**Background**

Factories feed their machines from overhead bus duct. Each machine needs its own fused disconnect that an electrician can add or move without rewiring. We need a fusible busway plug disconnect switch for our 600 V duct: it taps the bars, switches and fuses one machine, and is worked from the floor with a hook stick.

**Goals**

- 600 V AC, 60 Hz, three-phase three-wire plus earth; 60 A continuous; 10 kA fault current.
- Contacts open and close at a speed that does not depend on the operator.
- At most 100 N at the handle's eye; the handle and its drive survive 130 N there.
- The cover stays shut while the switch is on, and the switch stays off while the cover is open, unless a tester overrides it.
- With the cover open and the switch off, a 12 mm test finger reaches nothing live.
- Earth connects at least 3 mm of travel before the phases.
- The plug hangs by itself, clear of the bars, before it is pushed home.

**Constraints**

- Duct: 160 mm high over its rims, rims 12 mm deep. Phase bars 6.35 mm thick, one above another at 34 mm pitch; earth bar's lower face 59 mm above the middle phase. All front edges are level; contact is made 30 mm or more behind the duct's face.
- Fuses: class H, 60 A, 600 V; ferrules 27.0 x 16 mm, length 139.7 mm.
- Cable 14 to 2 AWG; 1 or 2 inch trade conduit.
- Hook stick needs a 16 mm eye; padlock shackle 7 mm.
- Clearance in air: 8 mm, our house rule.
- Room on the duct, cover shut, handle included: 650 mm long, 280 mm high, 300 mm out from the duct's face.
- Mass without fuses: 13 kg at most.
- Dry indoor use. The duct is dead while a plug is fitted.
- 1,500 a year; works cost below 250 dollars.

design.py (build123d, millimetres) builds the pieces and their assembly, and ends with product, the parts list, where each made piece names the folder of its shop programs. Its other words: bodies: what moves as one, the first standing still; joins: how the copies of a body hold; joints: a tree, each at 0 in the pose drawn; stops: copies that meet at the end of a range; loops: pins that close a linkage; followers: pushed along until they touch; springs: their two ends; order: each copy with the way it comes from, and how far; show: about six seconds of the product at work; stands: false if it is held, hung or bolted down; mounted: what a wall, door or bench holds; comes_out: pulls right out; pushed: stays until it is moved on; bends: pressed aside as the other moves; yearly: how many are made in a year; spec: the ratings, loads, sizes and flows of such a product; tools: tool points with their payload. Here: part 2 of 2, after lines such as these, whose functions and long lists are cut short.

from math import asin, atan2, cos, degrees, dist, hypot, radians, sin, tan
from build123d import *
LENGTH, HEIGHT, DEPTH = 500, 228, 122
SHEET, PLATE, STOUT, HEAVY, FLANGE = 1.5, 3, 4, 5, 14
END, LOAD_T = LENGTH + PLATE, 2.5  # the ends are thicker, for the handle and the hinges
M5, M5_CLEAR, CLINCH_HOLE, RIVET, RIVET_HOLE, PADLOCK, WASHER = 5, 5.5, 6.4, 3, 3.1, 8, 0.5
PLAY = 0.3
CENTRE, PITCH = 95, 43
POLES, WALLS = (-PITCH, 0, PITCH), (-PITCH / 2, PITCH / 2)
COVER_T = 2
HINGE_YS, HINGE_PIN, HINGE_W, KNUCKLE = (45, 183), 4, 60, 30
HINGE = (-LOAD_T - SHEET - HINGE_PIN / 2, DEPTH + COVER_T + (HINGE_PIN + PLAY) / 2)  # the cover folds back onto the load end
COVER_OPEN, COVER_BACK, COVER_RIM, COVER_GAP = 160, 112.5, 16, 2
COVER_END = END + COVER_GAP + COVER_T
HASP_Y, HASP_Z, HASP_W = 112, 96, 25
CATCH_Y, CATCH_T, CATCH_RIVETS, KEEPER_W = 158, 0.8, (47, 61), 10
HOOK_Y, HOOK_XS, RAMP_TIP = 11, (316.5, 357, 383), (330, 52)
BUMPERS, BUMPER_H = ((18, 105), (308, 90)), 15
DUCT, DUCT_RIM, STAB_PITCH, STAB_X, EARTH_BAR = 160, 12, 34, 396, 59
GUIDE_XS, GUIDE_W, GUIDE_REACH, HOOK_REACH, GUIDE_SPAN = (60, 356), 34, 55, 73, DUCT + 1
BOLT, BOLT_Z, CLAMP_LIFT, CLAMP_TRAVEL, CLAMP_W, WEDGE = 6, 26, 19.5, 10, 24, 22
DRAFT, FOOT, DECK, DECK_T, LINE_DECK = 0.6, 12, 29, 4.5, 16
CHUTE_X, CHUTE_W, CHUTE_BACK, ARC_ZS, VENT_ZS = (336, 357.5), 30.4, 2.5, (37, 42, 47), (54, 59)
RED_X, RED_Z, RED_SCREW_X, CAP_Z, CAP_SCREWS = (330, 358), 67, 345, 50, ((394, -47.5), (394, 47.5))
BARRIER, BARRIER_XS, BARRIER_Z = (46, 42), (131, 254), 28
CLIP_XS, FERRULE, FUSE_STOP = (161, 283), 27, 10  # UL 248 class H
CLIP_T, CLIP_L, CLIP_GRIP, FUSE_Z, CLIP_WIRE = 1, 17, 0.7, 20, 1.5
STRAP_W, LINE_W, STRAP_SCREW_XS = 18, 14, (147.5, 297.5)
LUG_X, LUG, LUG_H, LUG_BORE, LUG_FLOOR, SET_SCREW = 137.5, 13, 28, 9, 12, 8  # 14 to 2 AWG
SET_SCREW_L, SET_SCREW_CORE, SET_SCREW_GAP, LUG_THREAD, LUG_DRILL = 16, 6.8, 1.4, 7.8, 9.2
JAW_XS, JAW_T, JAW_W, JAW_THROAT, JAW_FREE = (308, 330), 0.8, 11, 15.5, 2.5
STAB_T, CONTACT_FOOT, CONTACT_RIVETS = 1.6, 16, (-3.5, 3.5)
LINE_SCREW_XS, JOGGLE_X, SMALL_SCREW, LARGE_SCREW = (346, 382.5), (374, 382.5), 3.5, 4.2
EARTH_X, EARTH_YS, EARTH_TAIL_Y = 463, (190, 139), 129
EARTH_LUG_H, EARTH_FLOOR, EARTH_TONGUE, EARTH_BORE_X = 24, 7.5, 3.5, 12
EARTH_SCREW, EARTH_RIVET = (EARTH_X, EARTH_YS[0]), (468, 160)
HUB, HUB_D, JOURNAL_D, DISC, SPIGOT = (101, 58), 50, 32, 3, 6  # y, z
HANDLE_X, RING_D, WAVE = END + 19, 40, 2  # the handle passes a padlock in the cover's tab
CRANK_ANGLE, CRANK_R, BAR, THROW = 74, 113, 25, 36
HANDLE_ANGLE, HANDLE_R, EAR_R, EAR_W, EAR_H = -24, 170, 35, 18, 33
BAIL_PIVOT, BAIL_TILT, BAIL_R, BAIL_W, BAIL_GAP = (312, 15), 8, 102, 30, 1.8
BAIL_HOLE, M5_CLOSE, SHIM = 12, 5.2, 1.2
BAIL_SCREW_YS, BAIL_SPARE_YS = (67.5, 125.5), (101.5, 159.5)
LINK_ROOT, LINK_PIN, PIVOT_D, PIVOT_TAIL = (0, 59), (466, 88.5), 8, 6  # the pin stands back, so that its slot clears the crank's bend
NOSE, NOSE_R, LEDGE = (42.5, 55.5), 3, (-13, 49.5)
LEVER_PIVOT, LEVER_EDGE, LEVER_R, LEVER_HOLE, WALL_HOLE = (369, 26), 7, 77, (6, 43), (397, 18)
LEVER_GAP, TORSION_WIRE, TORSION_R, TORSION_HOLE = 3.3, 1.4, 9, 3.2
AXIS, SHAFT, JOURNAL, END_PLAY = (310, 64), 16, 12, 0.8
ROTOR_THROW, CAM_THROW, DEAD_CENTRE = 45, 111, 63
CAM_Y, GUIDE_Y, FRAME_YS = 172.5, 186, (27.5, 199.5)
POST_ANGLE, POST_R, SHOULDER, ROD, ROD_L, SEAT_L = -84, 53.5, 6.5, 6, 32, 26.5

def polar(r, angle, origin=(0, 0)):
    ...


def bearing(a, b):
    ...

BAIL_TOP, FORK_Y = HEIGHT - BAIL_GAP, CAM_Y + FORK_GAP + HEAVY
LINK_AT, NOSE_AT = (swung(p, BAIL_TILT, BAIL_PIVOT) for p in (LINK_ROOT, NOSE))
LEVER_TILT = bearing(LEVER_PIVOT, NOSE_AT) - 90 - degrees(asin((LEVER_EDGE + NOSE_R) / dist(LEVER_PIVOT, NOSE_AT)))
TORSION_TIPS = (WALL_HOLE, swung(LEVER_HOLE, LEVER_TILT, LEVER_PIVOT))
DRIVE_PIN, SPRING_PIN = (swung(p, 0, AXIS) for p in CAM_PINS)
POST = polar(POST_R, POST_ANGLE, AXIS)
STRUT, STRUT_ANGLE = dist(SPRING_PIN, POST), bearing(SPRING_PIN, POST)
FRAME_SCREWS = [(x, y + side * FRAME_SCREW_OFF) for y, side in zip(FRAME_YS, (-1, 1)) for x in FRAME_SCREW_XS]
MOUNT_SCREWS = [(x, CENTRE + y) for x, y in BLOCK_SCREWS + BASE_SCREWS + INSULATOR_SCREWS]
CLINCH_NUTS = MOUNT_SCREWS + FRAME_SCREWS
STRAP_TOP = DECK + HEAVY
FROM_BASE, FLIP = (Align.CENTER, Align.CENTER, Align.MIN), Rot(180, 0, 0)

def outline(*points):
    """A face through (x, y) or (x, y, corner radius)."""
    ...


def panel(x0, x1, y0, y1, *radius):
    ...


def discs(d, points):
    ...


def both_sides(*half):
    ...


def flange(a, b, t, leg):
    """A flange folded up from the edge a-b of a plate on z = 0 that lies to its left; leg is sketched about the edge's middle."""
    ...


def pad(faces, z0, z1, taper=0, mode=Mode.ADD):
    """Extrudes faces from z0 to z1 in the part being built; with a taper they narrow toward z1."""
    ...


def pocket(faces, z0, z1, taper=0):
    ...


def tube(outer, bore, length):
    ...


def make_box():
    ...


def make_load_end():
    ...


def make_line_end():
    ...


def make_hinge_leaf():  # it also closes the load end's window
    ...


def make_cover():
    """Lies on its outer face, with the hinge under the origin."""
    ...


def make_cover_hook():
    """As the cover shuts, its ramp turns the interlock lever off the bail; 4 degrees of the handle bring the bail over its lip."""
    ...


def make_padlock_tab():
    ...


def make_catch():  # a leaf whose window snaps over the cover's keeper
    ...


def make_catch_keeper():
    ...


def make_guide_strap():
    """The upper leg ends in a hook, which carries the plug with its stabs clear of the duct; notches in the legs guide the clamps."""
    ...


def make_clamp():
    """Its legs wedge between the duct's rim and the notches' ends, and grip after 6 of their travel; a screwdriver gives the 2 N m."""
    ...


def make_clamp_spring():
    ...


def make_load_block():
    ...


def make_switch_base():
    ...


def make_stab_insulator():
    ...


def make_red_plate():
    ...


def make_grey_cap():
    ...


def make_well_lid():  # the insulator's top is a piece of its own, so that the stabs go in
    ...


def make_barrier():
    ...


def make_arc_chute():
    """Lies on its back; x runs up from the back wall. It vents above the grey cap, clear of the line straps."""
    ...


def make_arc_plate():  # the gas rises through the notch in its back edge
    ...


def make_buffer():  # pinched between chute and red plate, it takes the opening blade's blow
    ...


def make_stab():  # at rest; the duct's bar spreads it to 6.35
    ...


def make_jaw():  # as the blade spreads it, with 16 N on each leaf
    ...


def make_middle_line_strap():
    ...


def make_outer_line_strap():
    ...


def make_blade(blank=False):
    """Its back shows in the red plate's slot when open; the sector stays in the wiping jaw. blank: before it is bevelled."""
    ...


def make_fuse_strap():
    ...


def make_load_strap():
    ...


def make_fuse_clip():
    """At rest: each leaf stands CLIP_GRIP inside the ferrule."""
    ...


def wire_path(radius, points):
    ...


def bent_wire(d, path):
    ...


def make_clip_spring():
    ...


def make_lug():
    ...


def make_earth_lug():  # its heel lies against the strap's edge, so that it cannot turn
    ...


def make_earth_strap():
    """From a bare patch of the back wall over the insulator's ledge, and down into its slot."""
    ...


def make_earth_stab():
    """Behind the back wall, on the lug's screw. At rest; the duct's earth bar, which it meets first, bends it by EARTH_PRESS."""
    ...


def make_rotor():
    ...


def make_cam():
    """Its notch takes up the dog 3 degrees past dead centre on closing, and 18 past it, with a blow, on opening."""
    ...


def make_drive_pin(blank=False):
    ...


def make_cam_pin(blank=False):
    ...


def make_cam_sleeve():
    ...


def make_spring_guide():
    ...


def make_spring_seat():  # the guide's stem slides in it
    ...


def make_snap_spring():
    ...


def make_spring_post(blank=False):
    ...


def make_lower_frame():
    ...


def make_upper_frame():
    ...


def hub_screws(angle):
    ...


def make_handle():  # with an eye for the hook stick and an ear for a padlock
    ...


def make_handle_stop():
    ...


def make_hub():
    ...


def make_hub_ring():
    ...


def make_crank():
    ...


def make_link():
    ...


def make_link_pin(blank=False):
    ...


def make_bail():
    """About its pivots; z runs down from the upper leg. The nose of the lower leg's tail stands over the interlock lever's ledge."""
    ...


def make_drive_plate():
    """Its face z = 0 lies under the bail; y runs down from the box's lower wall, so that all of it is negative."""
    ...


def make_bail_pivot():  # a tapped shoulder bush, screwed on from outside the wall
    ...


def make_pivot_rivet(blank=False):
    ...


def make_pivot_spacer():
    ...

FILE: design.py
def make_interlock_lever():
    """Hangs down from z = 0. Its ledge bars the bail until the shut cover, or a tester's thumb on the pad, turns it aside."""
    t, x0, x1 = PLATE, -LEVER_EDGE, 51
    edge, step, half = LEVER_R - 2 * t, 31, 19
    lip = outline((-half, 2 * t), (half, 2 * t), (half, 16, 3), (0, 16, 3), (0, 12.5), (-half, 12.5, 2))
    ledge = [(x0, LEDGE[1] + 0.5, 1), (*LEDGE, 1), (LEDGE[0], LEDGE[1] - 5, 2), (0, 33, 6), (x0, 14, 8)]
    with BuildPart() as lever:
        pad(outline((x0, -9, 6), (9, -9, 6), (x1, 60, 5), (x1, edge), (step, edge), (step, edge + t), (x0, edge + t), *ledge), 0, -t)
        add(FLIP * flange((x0, -edge - t), (step, -edge - t), t, lip))
        add(FLIP * flange((x1 - 18, -edge), (x1, -edge), t, outline(*both_sides((9, 16, 3), (9, 2 * t)))))
        pocket([panel(12, 20, 47, 60)] + discs(PIVOT_D + PLAY, [(0, 0)]) + discs(TORSION_HOLE, [LEVER_HOLE]), 0, -t)
    return lever.part


def torsion_legs():
    """Each leg from its tip to the coil: one hooks down into the wall, the other up into the lever."""
    legs = []
    for tip, side, z, end in zip(TORSION_TIPS, (-1, 1), (-0.75, 0.75 - LEVER_GAP), (SHEET + 1.5, -LEVER_GAP - PLATE - 1)):
        tip = (tip[0] - LEVER_PIVOT[0], tip[1] - LEVER_PIVOT[1])
        touch = polar(TORSION_R, bearing((0, 0), tip) + side * (90 - degrees(asin(TORSION_R / hypot(*tip)))))
        legs.append([(*tip, end), (*tip, z), (*touch, z)])
    return legs


def make_interlock_spring():
    d, legs = TORSION_WIRE, torsion_legs()
    with BuildPart() as spring:
        add(Pos(0, 0, -LEVER_GAP) * tube(2 * TORSION_R + d + 0.1, 2 * TORSION_R - d - 0.1, LEVER_GAP))
        for leg in legs:
            add(bent_wire(d, wire_path(1.5 * d, leg)))
    return spring.part


# ---- Bought parts

def slotted_screw(d, length, head, high):
    with BuildPart() as screw:
        Cylinder(head / 2, high, align=FROM_BASE)
        fillet(screw.edges().sort_by(Axis.Z)[-1], high / 2)
        pad(discs(d, [(0, 0)]), 0, -length)
        pocket(panel(-head, head, -0.6, 0.6), high, 0.55 * high)
    return screw.part


def hexagon(across, high):
    with BuildPart() as part:
        with BuildSketch():
            RegularPolygon(across / 2, 6, major_radius=False)
        extrude(amount=high)
    return part.part


def hex_nut(d, across, high):
    with BuildPart() as nut:
        add(hexagon(across, high))
        Hole(d / 2)
    return nut.part


def make_lock_nut():
    with BuildPart() as nut:
        add([hex_nut(M5, 8, 4.7), tube(7.5, M5, 6.2)])
    return nut.part


def make_clinch_nut():
    with BuildPart() as nut:
        add([tube(8.7, M5, 2), FLIP * tube(CLINCH_HOLE, M5, 0.9)])
    return nut.part


def make_set_screw():
    with BuildPart() as screw:
        pad(discs(SET_SCREW, [(0, 0)]), 0, -SET_SCREW_L)
        chamfer(screw.edges().sort_by(Axis.Z)[-1], 0.6)
        chamfer(screw.edges().sort_by(Axis.Z)[0], 1.25)
        pocket(panel(-SET_SCREW, SET_SCREW, -0.6, 0.6), 0, -2.5)
    return screw.part


def rivet(grip):
    r, head, high = RIVET / 2, 2.6, 1.8
    with BuildPart() as part:
        with BuildSketch(Plane.XZ):
            add(outline((0, high), (head, high, 1.7), (head, 0), (r, 0), (r, -grip), (head, -grip), (head, -grip - high, 1.7), (0, -grip - high)))
        revolve()
    return part.part


def dowel(d, length):
    with BuildPart() as pin:
        Cylinder(d / 2, length, align=FROM_BASE)
        chamfer(pin.edges().filter_by(GeomType.CIRCLE), d / 10)
    return pin.part


def make_bumper():
    with BuildPart() as bumper:
        pad(discs(12, [(0, 0)]), 0, -BUMPER_H)
        fillet(bumper.edges().sort_by(Axis.Z)[0], 1)
    return bumper.part


# ---- Places in the product's frame

BOX = Pos(0, 0, SHEET + BUMPER_H) * Rot(90, 0, 0)


def on_back(x, y, z, angle=0):
    """z points out of the back wall."""
    return BOX * Pos(x, y, z) * Rot(0, 0, angle)


def level(point, y, angle=0):
    """z points down."""
    return BOX * Pos(point[0], y, point[1]) * Rot(90, 0, 0) * Rot(0, 0, angle)


def on_end(x, y=0, z=0, angle=0):
    """z points toward the load end, x out of the back wall."""
    return BOX * Pos(x, y, z) * Rot(0, -90, 0) * Rot(0, 0, angle)


def poles(x, z, angle=0):
    return [on_back(x, CENTRE + y, z, angle) for y in POLES]


def xyz(place):
    return list(place.position)


def copies(name, first, last=None):
    return [f"{name}-{k}" for k in (range(first, last + 1) if last else range(1, first + 1))]


def put(names, way, travel):
    return {"put": names if isinstance(names, list) else [names], "from": way, "travel": travel}


def hinge(name, on, place, span, axis=(0, 0, 1), **more):
    return {"name": name, "type": "hinge", "on": on, "moves": name, "at": xyz(place), "axis": axis, "range": span, **more}


SHUT = BOX * Pos(HINGE[0], 0, HINGE[1]) * Rot(0, -COVER_OPEN, 0) * Pos(-HINGE[0], 0, -HINGE[1])  # carries the shut cover open
ON_BAIL = level(BAIL_PIVOT, 0, BAIL_TILT) * Rot(-90, 0, 0)
ON_STRUT = level(SPRING_PIN, GUIDE_Y, STRUT_ANGLE)
SPRING_ENDS = [ON_STRUT * Pos(x, 0, 0) * Rot(0, 90, 0) for x in (SHOULDER, STRUT - SHOULDER)]
LEGS = [on_back(x, CENTRE, -SHEET - BOLT_Z, a) * Pos(0, GUIDE_SPAN / 2 + HEAVY, 0) * Rot(-90, 0, 0) for a in (0, 180) for x in GUIDE_XS]
CLIPS = poles(CLIP_XS[0], STRAP_TOP, 180) + poles(CLIP_XS[1], STRAP_TOP)
JAWS = poles(JAW_XS[0], STRAP_TOP) + poles(JAW_XS[1], LINE_DECK + PLATE)
STAB_YS = [CENTRE + k * STAB_PITCH for k in (-1, 0, 1)]
EARTH = on_back(*EARTH_SCREW, SHEET)
WASHERS = ([p * Pos(0, 0, CLIP_T) for p in CLIPS] + [on_back(x, y, PLATE) for x, y in FRAME_SCREWS]
           + [p * FLIP for p in poles(LUG_X, DECK)] + [EARTH * Pos(0, 0, EARTH_TONGUE)]
           + [p * FLIP for x in STRAP_SCREW_XS for p in poles(x, DECK - DECK_T)] + [on_back(x, y, FOOT, 30) for x, y in MOUNT_SCREWS])

if __name__ == "__main__":
    leaf, hinge_pin, stop, bumper = make_hinge_leaf(), dowel(HINGE_PIN, HINGE_W), make_handle_stop(), make_bumper()
    guide_strap, clamp, clamp_spring, bolt = make_guide_strap(), make_clamp(), make_clamp_spring(), slotted_screw(BOLT, 25, 12, 3.6)
    barrier, chute, arc_plate, outer_strap = make_barrier(), make_arc_chute(), make_arc_plate(), make_outer_line_strap()
    stab, jaw, blade, fuse_strap, load_strap = make_stab(), make_jaw(), make_blade(), make_fuse_strap(), make_load_strap()
    clip, clip_spring, lug, set_screw = make_fuse_clip(), make_clip_spring(), make_lug(), make_set_screw()
    bail_pivot, shim, washer = make_bail_pivot(), tube(18, BAIL_HOLE, SHIM), tube(10, 5.3, WASHER)
    nut, clinch_nut, weld_nut = make_lock_nut(), make_clinch_nut(), hex_nut(BOLT, 11, 5)
    pan = {length: slotted_screw(M5, length, 9.5, 3) for length in (8, 10, 12, 16, 40)}
    small, large = slotted_screw(SMALL_SCREW, 13, 7, 2.1), slotted_screw(LARGE_SCREW, 13, 8, 2.4)
    long_rivet, jaw_rivet, stab_rivet, catch_rivet = (rivet(g) for g in (HEAVY + JAW_T, PLATE + JAW_T, PLATE + STAB_T, PLATE + CATCH_T))
    buffer = make_buffer()
    pivots = [level(BAIL_PIVOT, HEIGHT), level(BAIL_PIVOT, 0) * FLIP]
    seated = Pos(0, 0, WASHER) * Rot(0, 0, 30)
    middle = on_back(0, CENTRE, 0)
    line_straps = poles(0, LINE_DECK + PLATE / 2)

    assembly = Compound(children=[
        BOX * make_box(),  # Box-1
        on_end(0) * Pos(0, HEIGHT, LOAD_T) * FLIP * make_load_end(),  # Load end-1
        on_end(END) * make_line_end(),  # Line end-1
        *[on_back(x, y, -SHEET) * FLIP * clinch_nut for x, y in CLINCH_NUTS],  # Clinch nut
        *[on_back(HINGE[0], y, HINGE[1]) * Rot(0, 180, 0) * leaf for y in HINGE_YS],  # Hinge leaf
        *[level(HINGE, y + HINGE_W / 2) * hinge_pin for y in HINGE_YS],  # Hinge pin
        SHUT * Pos(HINGE[0], HEIGHT / 2, DEPTH + COVER_T) * FLIP * make_cover(),  # Cover-1
        SHUT * Pos(0, HOOK_Y, 0) * Rot(90, 0, 0) * make_cover_hook(),  # Cover hook-1
        SHUT * Pos(COVER_END, CATCH_Y, DEPTH + COVER_T) * make_catch_keeper(),  # Catch keeper-1
        on_end(LENGTH, HASP_Y, HASP_Z) * make_padlock_tab(),  # Padlock tab-1
        on_back(END, CATCH_Y, 0) * make_catch(),  # Catch-1
        *[on_end(LENGTH, CATCH_Y, z) * catch_rivet for z in CATCH_RIVETS],  # Catch rivet
        *[level(p, -SHEET) * FLIP * bumper for p in BUMPERS],  # Bumper
        *[on_back(x, CENTRE, -SHEET) * guide_strap for x in GUIDE_XS],  # Guide strap
        *[p * weld_nut for p in LEGS],  # Weld nut
        *[p * clamp_spring for p in LEGS],  # Clamp spring
        *[p * Pos(0, 0, CLAMP_LIFT) * clamp for p in LEGS],  # Clamp
        *[p * Pos(0, 0, CLAMP_LIFT + PLATE) * bolt for p in LEGS],  # Clamp bolt
        middle * make_load_block(),  # Load block-1
        middle * make_switch_base(),  # Switch base-1
        middle * make_stab_insulator(),  # Stab insulator-1
        middle * Pos(0, 0, RED_Z) * make_red_plate(),  # Red plate-1
        middle * Pos(0, 0, CAP_Z) * make_grey_cap(),  # Grey cap-1
        middle * Pos(0, 0, CAP_Z) * make_well_lid(),  # Well lid-1
        *[level((x, BARRIER_Z), CENTRE + y) * barrier for x in BARRIER_XS for y in WALLS],  # Barrier
        *[on_end(CHUTE_X[1], CENTRE + y) * chute for y in POLES],  # Arc chute
        *[on_back(CHUTE_X[1] - CHUTE_BACK, CENTRE + y, z, 90) * arc_plate for y in POLES for z in ARC_ZS],  # Arc plate
        *[p * buffer for p in poles(CHUTE_X[1] - CHUTE_BACK, RED_Z, 90)],  # Buffer
        *[on_back(STAB_X, y, LINE_DECK) * FLIP * stab for y in STAB_YS],  # Stab
        line_straps[0] * outer_strap,  # Outer line strap-1
        line_straps[1] * make_middle_line_strap(),  # Middle line strap-1
        line_straps[2] * FLIP * outer_strap,  # Outer line strap-2
        *[p * jaw for p in JAWS],  # Jaw
        *[p * Pos(x, 0, JAW_T) * long_rivet for p in JAWS[:3] for x in CONTACT_RIVETS],  # Long jaw rivet
        *[p * Pos(x, 0, JAW_T) * jaw_rivet for p in JAWS[3:] for x in CONTACT_RIVETS],  # Jaw rivet
        *[on_back(STAB_X + x, y, LINE_DECK + PLATE) * stab_rivet for y in STAB_YS for x in CONTACT_RIVETS],  # Stab rivet
        *[level(AXIS, CENTRE + y) * blade for y in POLES],  # Blade
        *[p * fuse_strap for p in poles(0, DECK)],  # Fuse strap
        *[p * load_strap for p in poles(0, DECK)],  # Load strap
        *[p * clip for p in CLIPS],  # Fuse clip
        *[p * clip_spring for p in CLIPS],  # Clip spring
        *[p * lug for p in poles(LUG_X, STRAP_TOP)],  # Lug
        *[p * set_screw for p in poles(LUG_X, STRAP_TOP + LUG_FLOOR + SET_SCREW_GAP + SET_SCREW_L, -60)],  # Set screw
        on_back(EARTH_X, 0, 0) * make_earth_strap(),  # Earth strap-1
        BOX * make_earth_stab(),  # Earth stab-1
        on_back(*EARTH_RIVET, 0) * rivet(SHEET + STAB_T),  # Earth rivet-1
        EARTH * make_earth_lug(),  # Earth lug-1
        EARTH * Pos(EARTH_BORE_X, 0, EARTH_FLOOR + SET_SCREW_GAP + SET_SCREW_L) * set_screw,  # Set screw-4
        level(AXIS, CENTRE) * make_rotor(),  # Rotor-1
        level(AXIS, CAM_Y) * make_cam(),  # Cam-1
        level(DRIVE_PIN, CAM_Y) * FLIP * make_drive_pin(),  # Drive pin-1
        level(SPRING_PIN, CAM_Y) * FLIP * make_cam_pin(),  # Cam pin-1
        level(AXIS, CAM_Y) * FLIP * make_cam_sleeve(),  # Cam sleeve-1
        ON_STRUT * Rot(0, 90, 0) * make_spring_guide(),  # Spring guide-1
        ON_STRUT * Pos(STRUT, 0, 0) * Rot(0, -90, 0) * make_spring_seat(),  # Spring seat-1
        SPRING_ENDS[0] * make_snap_spring(),  # Snap spring-1
        level(POST, FRAME_YS[1]) * make_spring_post(),  # Spring post-1
        level((0, 0), FRAME_YS[0]) * make_lower_frame(),  # Lower frame-1
        level((0, 0), FRAME_YS[1]) * make_upper_frame(),  # Upper frame-1
        level(BAIL_PIVOT, BAIL_TOP, BAIL_TILT) * make_bail(),  # Bail-1
        ON_BAIL * Pos(0, 0, BAIL_R - STOUT) * FLIP * make_drive_plate(),  # Drive plate-1
        level(LINK_AT, BAIL_TOP - STOUT, bearing(LINK_AT, LINK_PIN)) * make_link(),  # Link-1
        level(LINK_PIN, BAIL_TOP - STOUT - PLATE) * make_link_pin(),  # Link pin-1
        *[p * bail_pivot for p in pivots],  # Bail pivot
        *[p * shim for p in pivots],  # Shim
        level(LEVER_PIVOT, 0) * FLIP * make_pivot_rivet(),  # Pivot rivet-1
        level(LEVER_PIVOT, 0) * FLIP * make_pivot_spacer(),  # Pivot spacer-1
        level(LEVER_PIVOT, LEVER_GAP, LEVER_TILT) * make_interlock_lever(),  # Interlock lever-1
        level(LEVER_PIVOT, 0) * make_interlock_spring(),  # Interlock spring-1
        on_end(LENGTH, *HUB) * make_hub(),  # Hub-1
        on_end(END + WAVE, *HUB) * tube(RING_D, JOURNAL_D + 0.5, WAVE),  # Wave washer-1
        on_end(HANDLE_X, *HUB) * make_hub_ring(),  # Hub ring-1
        on_end(LENGTH - DISC, *HUB, CRANK_ANGLE) * make_crank(),  # Crank-1
        on_end(HANDLE_X, *HUB, HANDLE_ANGLE) * make_handle(),  # Handle-1
        on_end(END, *HUB, HANDLE_ANGLE) * Pos(EAR_R, -BAR / 2 - 2 * HEAVY) * Rot(0, 0, 180) * stop,  # Handle stop-1
        on_end(END, *HUB, HANDLE_ANGLE + THROW) * Pos(EAR_R, BAR / 2) * stop,  # Handle stop-2
        *[on_end(HANDLE_X + HEAVY, *HUB) * Pos(*p) * FLIP * pan[40] for p in hub_screws(0)],  # Hub screw
        *[on_end(LENGTH - DISC - PLATE, *HUB) * Pos(*p) * nut for p in hub_screws(0)],  # Lock nut
        on_back(*EARTH_SCREW, -SHEET - STAB_T) * FLIP * nut,  # Lock nut-3
        *[p * washer for p in WASHERS],  # Spring washer
        *[p * seated * pan[8] for p in WASHERS[:10]],  # Short screw
        *[p * seated * pan[12] for p in WASHERS[10:13]],  # Lug screw
        *[p * seated * pan[10] for p in WASHERS[14:20]],  # Strap screw
        *[p * seated * pan[16] for p in WASHERS[20:] + WASHERS[13:14]],  # Mounting screw
        *[ON_BAIL * Pos(0, y, BAIL_R) * Rot(0, 0, -50) * pan[10] for y in BAIL_SCREW_YS],  # Bail screw
        *[p * Pos(0, 0, -SHEET) * FLIP * pan[10] for p in pivots],  # Bail screw
        *[p * small for p in poles(LINE_SCREW_XS[0], LINE_DECK + PLATE)],  # Small tapping screw
        *[on_back(LINE_SCREW_XS[1], y, LINE_DECK + PLATE) * small for y in STAB_YS],  # Small tapping screw
        *[on_back(x, CENTRE + y, CAP_Z + SHEET, -45) * small for x, y in CAP_SCREWS],  # Small tapping screw
        *[on_back(RED_SCREW_X, CENTRE + y, RED_Z + PLATE, -55) * large for y in WALLS],  # Large tapping screw
        on_back(EARTH_X, EARTH_YS[1], FOOT + SHEET, 40) * large,  # Large tapping screw-3
    ])

GREY, YELLOW, BLACK, TIN = "#77818f paint", "#bfae84 zinc steel", "#242426 plastic", "tin"
RIVETED = ["Pivot rivet", "Link pin", "Drive pin", "Cam pin", "Spring post"]
MADE = {
    ("steel DC01", GREY): ["Box", "Load end", "Cover", "Catch keeper", "Hinge leaf"],
    ("structural steel S355", GREY): ["Line end", "Cover hook", "Padlock tab", "Guide strap", "Handle", "Handle stop"],
    ("structural steel S355", YELLOW): ["Bail", "Link", "Drive plate", "Crank", "Interlock lever", "Clamp", "Cam", "Lower frame", "Upper frame"],
    ("mild steel S235", YELLOW): ["Hub ring", "Cam sleeve", "Pivot spacer"],
    ("free-cutting steel 11SMnPb30", YELLOW): ["Hub", "Bail pivot", "Spring guide", "Spring seat"],
    ("cold-heading steel C10C", "zinc steel"): RIVETED,
    ("spring steel", "blackened steel"): ["Snap spring", "Clamp spring", "Interlock spring"],
    ("stainless spring steel 301", "stainless steel"): ["Catch", "Clip spring"],
    ("BMC", BLACK): ["Load block", "Switch base", "Stab insulator", "Rotor", "Arc chute"],
    ("GPO-3 laminate", "#c2402f plastic"): ["Red plate"],
    ("vulcanised fibre", "#85847f plastic"): ["Grey cap"],
    ("vulcanised fibre", "#3f3a39 plastic"): ["Barrier"],
    ("vulcanised fibre", BLACK): ["Well lid"],
    ("silicone HTV", "black rubber"): ["Buffer"],
    ("steel DC01", "zinc steel"): ["Arc plate"],
    ("beryllium copper", "silver"): ["Stab", "Earth stab", "Jaw"],
    ("copper ETP", "silver"): ["Blade", "Middle line strap", "Outer line strap"],
    ("copper ETP", TIN): ["Fuse strap", "Load strap"],
    ("phosphor bronze", TIN): ["Fuse clip"],
    ("aluminium 6061-T6", TIN): ["Lug"],
    ("aluminium 6061-T6", "#93a88f tin"): ["Earth lug"],
    ("brass C260", "brass"): ["Earth strap"],
}


def bought_screw(name, d, pitch, length):
    thread = {"male": True, "d": d, "pitch": pitch, "from": [0, 0, 0], "to": [0, 0, -length]}
    return {"bought": f"{name}{d}x{length}", "material": "steel", "finish": "zinc steel", "threads": [thread]}


pieces = {name: {"folder": name.lower().replace(" ", "_"), "material": material, "finish": finish}
          for (material, finish), names in MADE.items() for name in names}
for name in RIVETED:
    pieces[name]["set"] = True
for name in ("Catch", "Clip spring"):
    pieces[name]["flexible"] = True
pieces |= {
    "Short screw": bought_screw("slotted pan screw ISO 1580 M", M5, 0.8, 8),
    "Strap screw": bought_screw("slotted pan screw ISO 1580 M", M5, 0.8, 10),
    "Bail screw": bought_screw("slotted pan screw with thread lock ISO 1580 M", M5, 0.8, 10),
    "Lug screw": bought_screw("slotted pan screw ISO 1580 M", M5, 0.8, 12),
    "Mounting screw": bought_screw("slotted pan screw ISO 1580 M", M5, 0.8, 16),
    "Hub screw": bought_screw("slotted pan screw ISO 1580 M", M5, 0.8, 40),
    "Small tapping screw": bought_screw("slotted thread-cutting screw for thermosets, type BT, ST", SMALL_SCREW, -1.3, 13),
    "Large tapping screw": bought_screw("slotted thread-cutting screw for thermosets, type BT, ST", LARGE_SCREW, -1.4, 13),
    "Set screw": bought_screw("slotted set screw ISO 4766 M", SET_SCREW, 1.25, SET_SCREW_L),
    "Clamp bolt": bought_screw("slotted pan screw with thread lock ISO 1580 M", BOLT, 1, 25),
    "Lock nut": {"bought": "ISO7040 M5"},
    "Clinch nut": {"bought": "CLINCH M5"},
    "Weld nut": {"bought": "weld nut DIN 929 M6", "material": "steel", "finish": GREY,
                 "threads": [{"male": False, "d": BOLT, "pitch": 1, "from": [0, 0, 0], "to": [0, 0, 5]}]},
    "Spring washer": {"bought": "DIN137 M5"},
    "Wave washer": {"bought": "wave spring washer 32.5x40, 110 N at 2 high", "material": "spring steel", "finish": "blackened steel"},
    "Shim": {"bought": "shim ring DIN 988 12x18x1.2", "material": "steel", "finish": "blackened steel"},
    "Long jaw rivet": {"bought": "RIVET 3x5.8", "material": "copper", "finish": "copper"},
    "Jaw rivet": {"bought": "RIVET 3x3.8", "material": "copper", "finish": "copper"},
    "Stab rivet": {"bought": "RIVET 3x4.6", "material": "copper", "finish": "copper"},
    "Earth rivet": {"bought": "RIVET 3x3.1", "material": "copper", "finish": "copper"},
    "Catch rivet": {"bought": "RIVET 3x3.8"},
    "Hinge pin": {"bought": "ISO2338 4x60"},
    "Bumper": {"bought": "FOOT 12x15"},
}

FRONT, BACK, UP, DOWN, LEFT, RIGHT = [0, -1, 0], [0, 1, 0], [0, 0, 1], [0, 0, -1], [-1, 0, 0], [1, 0, 0]
COVER_INSIDE = list((SHUT * Pos(0, 0, -1)).position - SHUT.position)
STRUT_WAY = list((ON_STRUT * Pos(1, 0, 0)).position - ON_STRUT.position)
LINE_STRAPS = ["Outer line strap-1", "Middle line strap-1", "Outer line strap-2"]
HANGERS = [(k + 1, place, f"Guide strap-{k % 2 + 1}", DOWN if k < 2 else UP) for k, place in enumerate(LEGS)]
# Handle and cam, on and off again: the fork takes up its play, winds the cam to dead centre, and the cam flies
STROKE = [(0, 0), (8, 0), (27.5, DEAD_CENTRE), (29.5, CAM_THROW), (THROW, CAM_THROW), (25, CAM_THROW), (9, DEAD_CENTRE), (7, 0), (0, 0)]


def clip_steps(first):
    row = (first, first + 2)
    return [put(copies("Fuse clip", *row), FRONT, 50), {"put": copies("Clip spring", *row), "in_place": "threaded"},
            put(copies("Spring washer", *row), FRONT, 50), put(copies("Short screw", *row), FRONT, 50)]


product = {
    "name": "Fusible busway plug, 60 A 600 V, three-pole",
    "yearly": 1500,
    "pieces": pieces,
    "bodies": {  # a coil spring is listed with the piece that it pushes
        "box": ["Box-1"],
        "cover": ["Cover-1", "Cover hook-1", "Catch keeper-1"],
        "handle": ["Handle-1", "Hub-1", "Hub ring-1", "Wave washer-1", "Crank-1", *copies("Hub screw", 2), *copies("Lock nut", 2)],
        "bail": ["Bail-1", "Link-1", "Link pin-1", "Drive plate-1", *copies("Bail screw", 2)],
        "cam": ["Cam-1", "Cam sleeve-1", "Drive pin-1", "Cam pin-1"],
        "rotor": ["Rotor-1", *copies("Blade", 3)],
        "guide": ["Spring seat-1"],
        "pusher": ["Spring guide-1", "Snap spring-1"],
        "interlock": ["Interlock lever-1"],
        **{f"bolt {k}": [f"Clamp bolt-{k}"] for k, *_ in HANGERS},
        **{f"clamp {k}": [f"Clamp-{k}", f"Clamp spring-{k}"] for k, *_ in HANGERS},
    },
    "joins": [
        # Spot and projection welds
        ["Load end-1", "Box-1", "weld"], ["Line end-1", "Box-1", "weld"],
        ["Padlock tab-1", "Line end-1", "weld"], ["Cover hook-1", "Cover-1", "weld"], ["Catch keeper-1", "Cover-1", "weld"],
        *[[name, "Load end-1", "weld"] for name in copies("Hinge leaf", 2)],
        *[[f"Weld nut-{k}", strap, "weld"] for k, _, strap, _ in HANGERS],
        # Short fillet welds
        *[[name, "Box-1", "weld"] for name in copies("Guide strap", 2)],
        *[[name, "Line end-1", "weld"] for name in copies("Handle stop", 2)],
        ["Link-1", "Bail-1", "weld"], ["Cam sleeve-1", "Cam-1", "weld"],
        # Cold joins
        ["Pivot rivet-1", "Box-1", "stake"], ["Drive pin-1", "Cam-1", "stake"], ["Cam pin-1", "Cam-1", "stake"],
        ["Link pin-1", "Link-1", "stake"], ["Spring post-1", "Upper frame-1", "stake"],
        *[[f"Hinge pin-{k}", f"Hinge leaf-{k}", "crimp"] for k in (1, 2)],
        *[[name, "Box-1", "press"] for name in copies("Clinch nut", len(CLINCH_NUTS))],
        *[["Rotor-1", name, "overmould"] for name in copies("Blade", 3)],
        *[[f"Clip spring-{k}", f"Fuse clip-{k}", "clamp"] for k in range(1, 7)],  # by its own spring force
        *[[f"Barrier-{k}", "Load block-1" if k < 3 else "Switch base-1", "press"] for k in range(1, 5)],  # they pull out, to reach the screws
        *[[name, "Box-1", "glue"] for name in copies("Bumper", 2)],
    ],
    "joints": [
        # The catch holds the shut cover, and the bare hinge pins earth it. While the switch is on, the bail stands over
        # the cover's hook and locks it as well; this range holds with the switch off
        hinge("cover", "box", level(HINGE, HINGE_YS[0]), [-COVER_BACK, COVER_OPEN], holds_by=["Catch-1", "Catch keeper-1"]),
        # The snap spring holds on and off; the wave washer holds the handle within the play. The open cover bars it
        hinge("handle", "box", on_end(LENGTH, *HUB), [0, THROW], LEFT, holds_by=["Wave washer-1", "Line end-1"], after={"cover": COVER_OPEN}),
        hinge("bail", "box", level(BAIL_PIVOT, BAIL_GAP), [0, 23.8]),
        hinge("rotor", "box", level(AXIS, CENTRE), [0, ROTOR_THROW]),
        hinge("cam", "box", level(AXIS, CAM_Y), [0, CAM_THROW]),
        hinge("guide", "box", level(POST, GUIDE_Y), [0, 36.5], DOWN),
        {"name": "pusher", "type": "slide", "on": "guide", "moves": "pusher", "at": xyz(ON_STRUT), "axis": STRUT_WAY, "range": [-0.1, 12.3]},
        hinge("interlock", "box", level(LEVER_PIVOT, LEVER_GAP), [0, 24]),
        *[{"name": f"bolt {k}", "type": "screw", "on": "box", "moves": f"bolt {k}", "at": xyz(place), "axis": way,
           "pitch": 1, "range": [-360 * 8, 360 * CLAMP_TRAVEL], "comes_out": True} for k, place, _, way in HANGERS],
        *[{"name": f"clamp {k}", "type": "slide", "on": "box", "moves": f"clamp {k}", "at": xyz(place), "axis": way,
           "range": [-8, CLAMP_TRAVEL]} for k, place, _, way in HANGERS],
    ],
    "stops": [
        {"joint": "handle", "at": 0, "between": ["Handle-1", "Handle stop-1"]},
        {"joint": "handle", "at": THROW, "between": ["Handle-1", "Handle stop-2"]},
        {"joint": "cover", "at": COVER_OPEN, "between": ["Cover-1", "Box-1"]},
        {"joint": "cover", "at": -COVER_BACK, "between": ["Cover-1", "Load end-1"]},
        {"joint": "rotor", "at": 0, "between": ["Blade-2", "Buffer-2"]},
        {"joint": "rotor", "at": ROTOR_THROW, "between": ["Blade-2", "Switch base-1"]},
    ],
    "loops": [{"between": ["pusher", "cam"], "at": xyz(ON_STRUT), "axis": UP}],
    "followers": [
        {"joint": "bail", "between": ["Link pin-1", "Crank-1"], "pushed": True},
        # The fork takes the cam 20 degrees past dead centre at most; the snap spring throws it from there to its stop
        {"joint": "cam", "between": ["Drive pin-1", "Drive plate-1"], "pushed": True},
        {"joint": "rotor", "between": ["Rotor-1", "Cam-1"], "pushed": True},
        {"joint": "interlock", "between": ["Interlock lever-1", "Bail-1", "Cover hook-1"], "toward": -1},
        *[{"joint": f"clamp {k}", "between": [f"Clamp-{k}", f"Clamp bolt-{k}"], "toward": -1} for k, *_ in HANGERS],
    ],
    "bends": [["Catch-1", "Catch keeper-1"]],  # the keeper presses it aside to shut; to open, a thumb does
    "springs": [
        {"copy": "Snap spring-1", "from": ["pusher", xyz(SPRING_ENDS[0])], "to": ["guide", xyz(SPRING_ENDS[1])]},
        {"copy": "Interlock spring-1", "from": ["box", xyz(level(TORSION_TIPS[0], -SHEET))],
         "to": ["interlock", xyz(level(TORSION_TIPS[1], LEVER_GAP + PLATE))]},
        *[{"copy": f"Clamp spring-{k}", "from": ["box", xyz(place)], "to": [f"clamp {k}", xyz(place * Pos(0, 0, CLAMP_LIFT))]}
          for k, place, *_ in HANGERS],
    ],
    "order": [
        {"put": ["Box-1"]}, put(copies("Clinch nut", len(CLINCH_NUTS)), BACK, 10),
        put("Load end-1", LEFT, 20), put("Line end-1", RIGHT, 20), put(copies("Guide strap", 2), BACK, 20),
        put(copies("Weld nut", 2), UP, 20), put(copies("Weld nut", 3, 4), DOWN, 20),
        put(copies("Hinge leaf", 2), LEFT, 20), put(copies("Handle stop", 2), RIGHT, 20), put("Padlock tab-1", FRONT, 40),
        # The box is painted here; contacts and pivots are greased as they go in
        put("Catch-1", RIGHT, 30), put(copies("Catch rivet", 2), RIGHT, 20), put("Earth stab-1", BACK, 80), put("Earth rivet-1", FRONT, 130),
        {"group": "load block", "steps": [
            {"put": ["Load block-1"]},
            put(copies("Load strap", 3), FRONT, 20), put(copies("Spring washer", 15, 17), BACK, 40), put(copies("Strap screw", 3), BACK, 40),
            *clip_steps(1),
            put(copies("Lug", 3), FRONT, 40), put(copies("Spring washer", 11, 13), BACK, 40), put(copies("Lug screw", 3), BACK, 50),
            put(copies("Set screw", 3), FRONT, 20)]},
        put("@load block", FRONT, 130), put(copies("Spring washer", 21, 22), FRONT, 130), put(copies("Mounting screw", 2), FRONT, 130),
        {"group": "switch", "steps": [
            {"put": ["Switch base-1"]},
            *[step for k in (1, 2, 3) for step in (
                {"group": f"fuse strap {k}", "steps": [
                    {"put": [f"Fuse strap-{k}"]}, put(f"Jaw-{k}", FRONT, 20), put(copies("Long jaw rivet", 2 * k - 1, 2 * k), BACK, 20)]},
                put(f"@fuse strap {k}", FRONT, 50))],
            put(copies("Spring washer", 18, 20), BACK, 40), put(copies("Strap screw", 4, 6), BACK, 40), *clip_steps(4)]},
        put("@switch", FRONT, 130), put("Stab insulator-1", FRONT, 140),
        put(copies("Spring washer", 23, 29), FRONT, 130), put(copies("Mounting screw", 3, 9), FRONT, 130),
        *[step for k, strap in enumerate(LINE_STRAPS, 1) for step in (
            {"group": f"line strap {k}", "steps": [
                {"put": [strap]}, put(f"Jaw-{k + 3}", FRONT, 20), put(copies("Jaw rivet", 2 * k - 1, 2 * k), BACK, 20),
                put(f"Stab-{k}", BACK, 20), put(copies("Stab rivet", 2 * k - 1, 2 * k), FRONT, 20)]},
            put(f"@line strap {k}", FRONT, 180))],
        put(copies("Small tapping screw", 6), FRONT, 130),
        *[step for k in (1, 2, 3) for step in (
            {"group": f"chute {k}", "steps": [{"put": [f"Arc chute-{k}"]}, put(copies("Arc plate", 3 * k - 2, 3 * k), LEFT, 25)]},
            put(f"@chute {k}", FRONT, 130))],
        {"group": "rotor", "steps": [
            {"put": copies("Blade", 3)}, put("Rotor-1", FRONT, 30),  # moulded round them
            {"group": "cam", "steps": [{"put": ["Cam-1"]}, put("Cam sleeve-1", UP, 25), put("Drive pin-1", UP, 40), put("Cam pin-1", UP, 40)]},
            {"group": "strut", "steps": [{"put": ["Spring guide-1"]}, put("Snap spring-1", STRUT_WAY, 50), put("Spring seat-1", STRUT_WAY, 50)]},
            {"group": "frame", "steps": [{"put": ["Upper frame-1"]}, put("Spring post-1", DOWN, 20)]},
            # The frame goes on turned aside, with the spring slack, and squeezes it as it is swung home
            put("@cam", UP, 45), put("@strut", UP, 45), put("@frame", UP, 45), put("Lower frame-1", DOWN, 10)]},
        put("@rotor", FRONT, 130), put(copies("Spring washer", 7, 10), FRONT, 130), put(copies("Short screw", 7, 10), FRONT, 130),
        put(["Well lid-1", *copies("Buffer", 3)], FRONT, 80), put(["Red plate-1", "Grey cap-1"], FRONT, 80), put(copies("Barrier", 4), FRONT, 100),
        put(copies("Large tapping screw", 2) + copies("Small tapping screw", 7, 8), FRONT, 90),
        put("Earth strap-1", FRONT, 180), put("Earth lug-1", FRONT, 130), put("Spring washer-14", FRONT, 130),
        put(["Mounting screw-10", "Large tapping screw-3", "Set screw-4"], FRONT, 130), put("Lock nut-3", BACK, 60),
        {"group": "bail", "steps": [
            {"put": ["Bail-1"]}, put("Link-1", DOWN, 20), put("Link pin-1", DOWN, 20),
            put("Drive plate-1", BACK, 20), put(copies("Bail screw", 2), list((ON_BAIL * Pos(0, 0, 1)).position - ON_BAIL.position), 20)]},
        put("@bail", FRONT, 120), put(copies("Shim", 2), LEFT, 30),
        *[{"put": [f"Bail pivot-{k}"], "path": [[0, 0, lift], [-80, 0, 0], [0, -120, 0]]} for k, lift in ((1, -10), (2, 10))],
        put("Bail screw-3", UP, 20), put("Bail screw-4", DOWN, 20),
        *[{"put": [name], "path": [[0, 0, 14], [60, 0, 0], [0, -110, 0]]} for name in ("Pivot spacer-1", "Interlock spring-1", "Interlock lever-1", "Pivot rivet-1")],
        {"put": ["Hub-1"], "path": [[-26, 0, 0], [0, -100, 0]]}, {"put": ["Crank-1"], "path": [[-12.5, 0, 0], [0, 0, -15], [0, -100, 0]]},
        *[put(name, RIGHT, 60) for name in ("Wave washer-1", "Hub ring-1", "Handle-1", copies("Hub screw", 2))], put(copies("Lock nut", 2), LEFT, 12),
        *[step for first, way in ((1, UP), (3, DOWN)) for name in ("Clamp spring", "Clamp", "Clamp bolt")
          for step in [put(copies(name, first, first + 1), way, 40)]],
        {"group": "cover", "steps": [
            {"put": ["Cover-1"]}, put("Cover hook-1", COVER_INSIDE, 30), put("Catch keeper-1", [-c for c in COVER_INSIDE], 10)]},
        put("@cover", LEFT, 30), put("Hinge pin-1", UP, 55), put("Hinge pin-2", DOWN, 55),
        put(copies("Bumper", 2), DOWN, 20),
    ],
    "show": [
        {"move": {"cover": COVER_OPEN}, "seconds": 1.5},
        *[{"move": {"handle": h0 + (h1 - h0) * k / 8, "cam": c0 + (c1 - c0) * k / 8}, "seconds": abs(h1 - h0) / 160, "steady": True}
          for (h0, c0), (h1, c1) in zip(STROKE, STROKE[1:]) for k in range(1, 9)],
        {"move": {"cover": 0}, "seconds": 1.5},
    ],
    "stands": False,
    "mounted": copies("Guide strap", 2),
    "spec": {
        "volts": 600, "amps": 60, "hz": 60, "ka": 10, "watts_lost": 30, "cooling": "AN", "grams": 11100,
        "mates": [["Fuse clip-1", "holder class H 60 A 600 V"], ["Stab-2", "busway bar 6.35"], ["Earth stab-1", "busway earth bar"],
                  ["Guide strap-1", "busway rim 160"]],
        # A pull of 51 frees the stabs and leaves the plug on its hooks, from which it is lifted
        "swap": {"pull": FRONT, "grip": "Box-1", "release": "bolt 1", "live": False, "tools": True},  # all four bolts
        "loads": [{"joint": "handle", "newtons": 130}],
        # The hand only winds the cam to dead centre; the spring alone moves the blades
        "work": [{"drive": "handle", "by": "arm", "out": "cam", "travel": DEAD_CENTRE},
                 {"drive": "cam", "by": "spring", "out": "rotor", "travel": ROTOR_THROW}],
    },
}
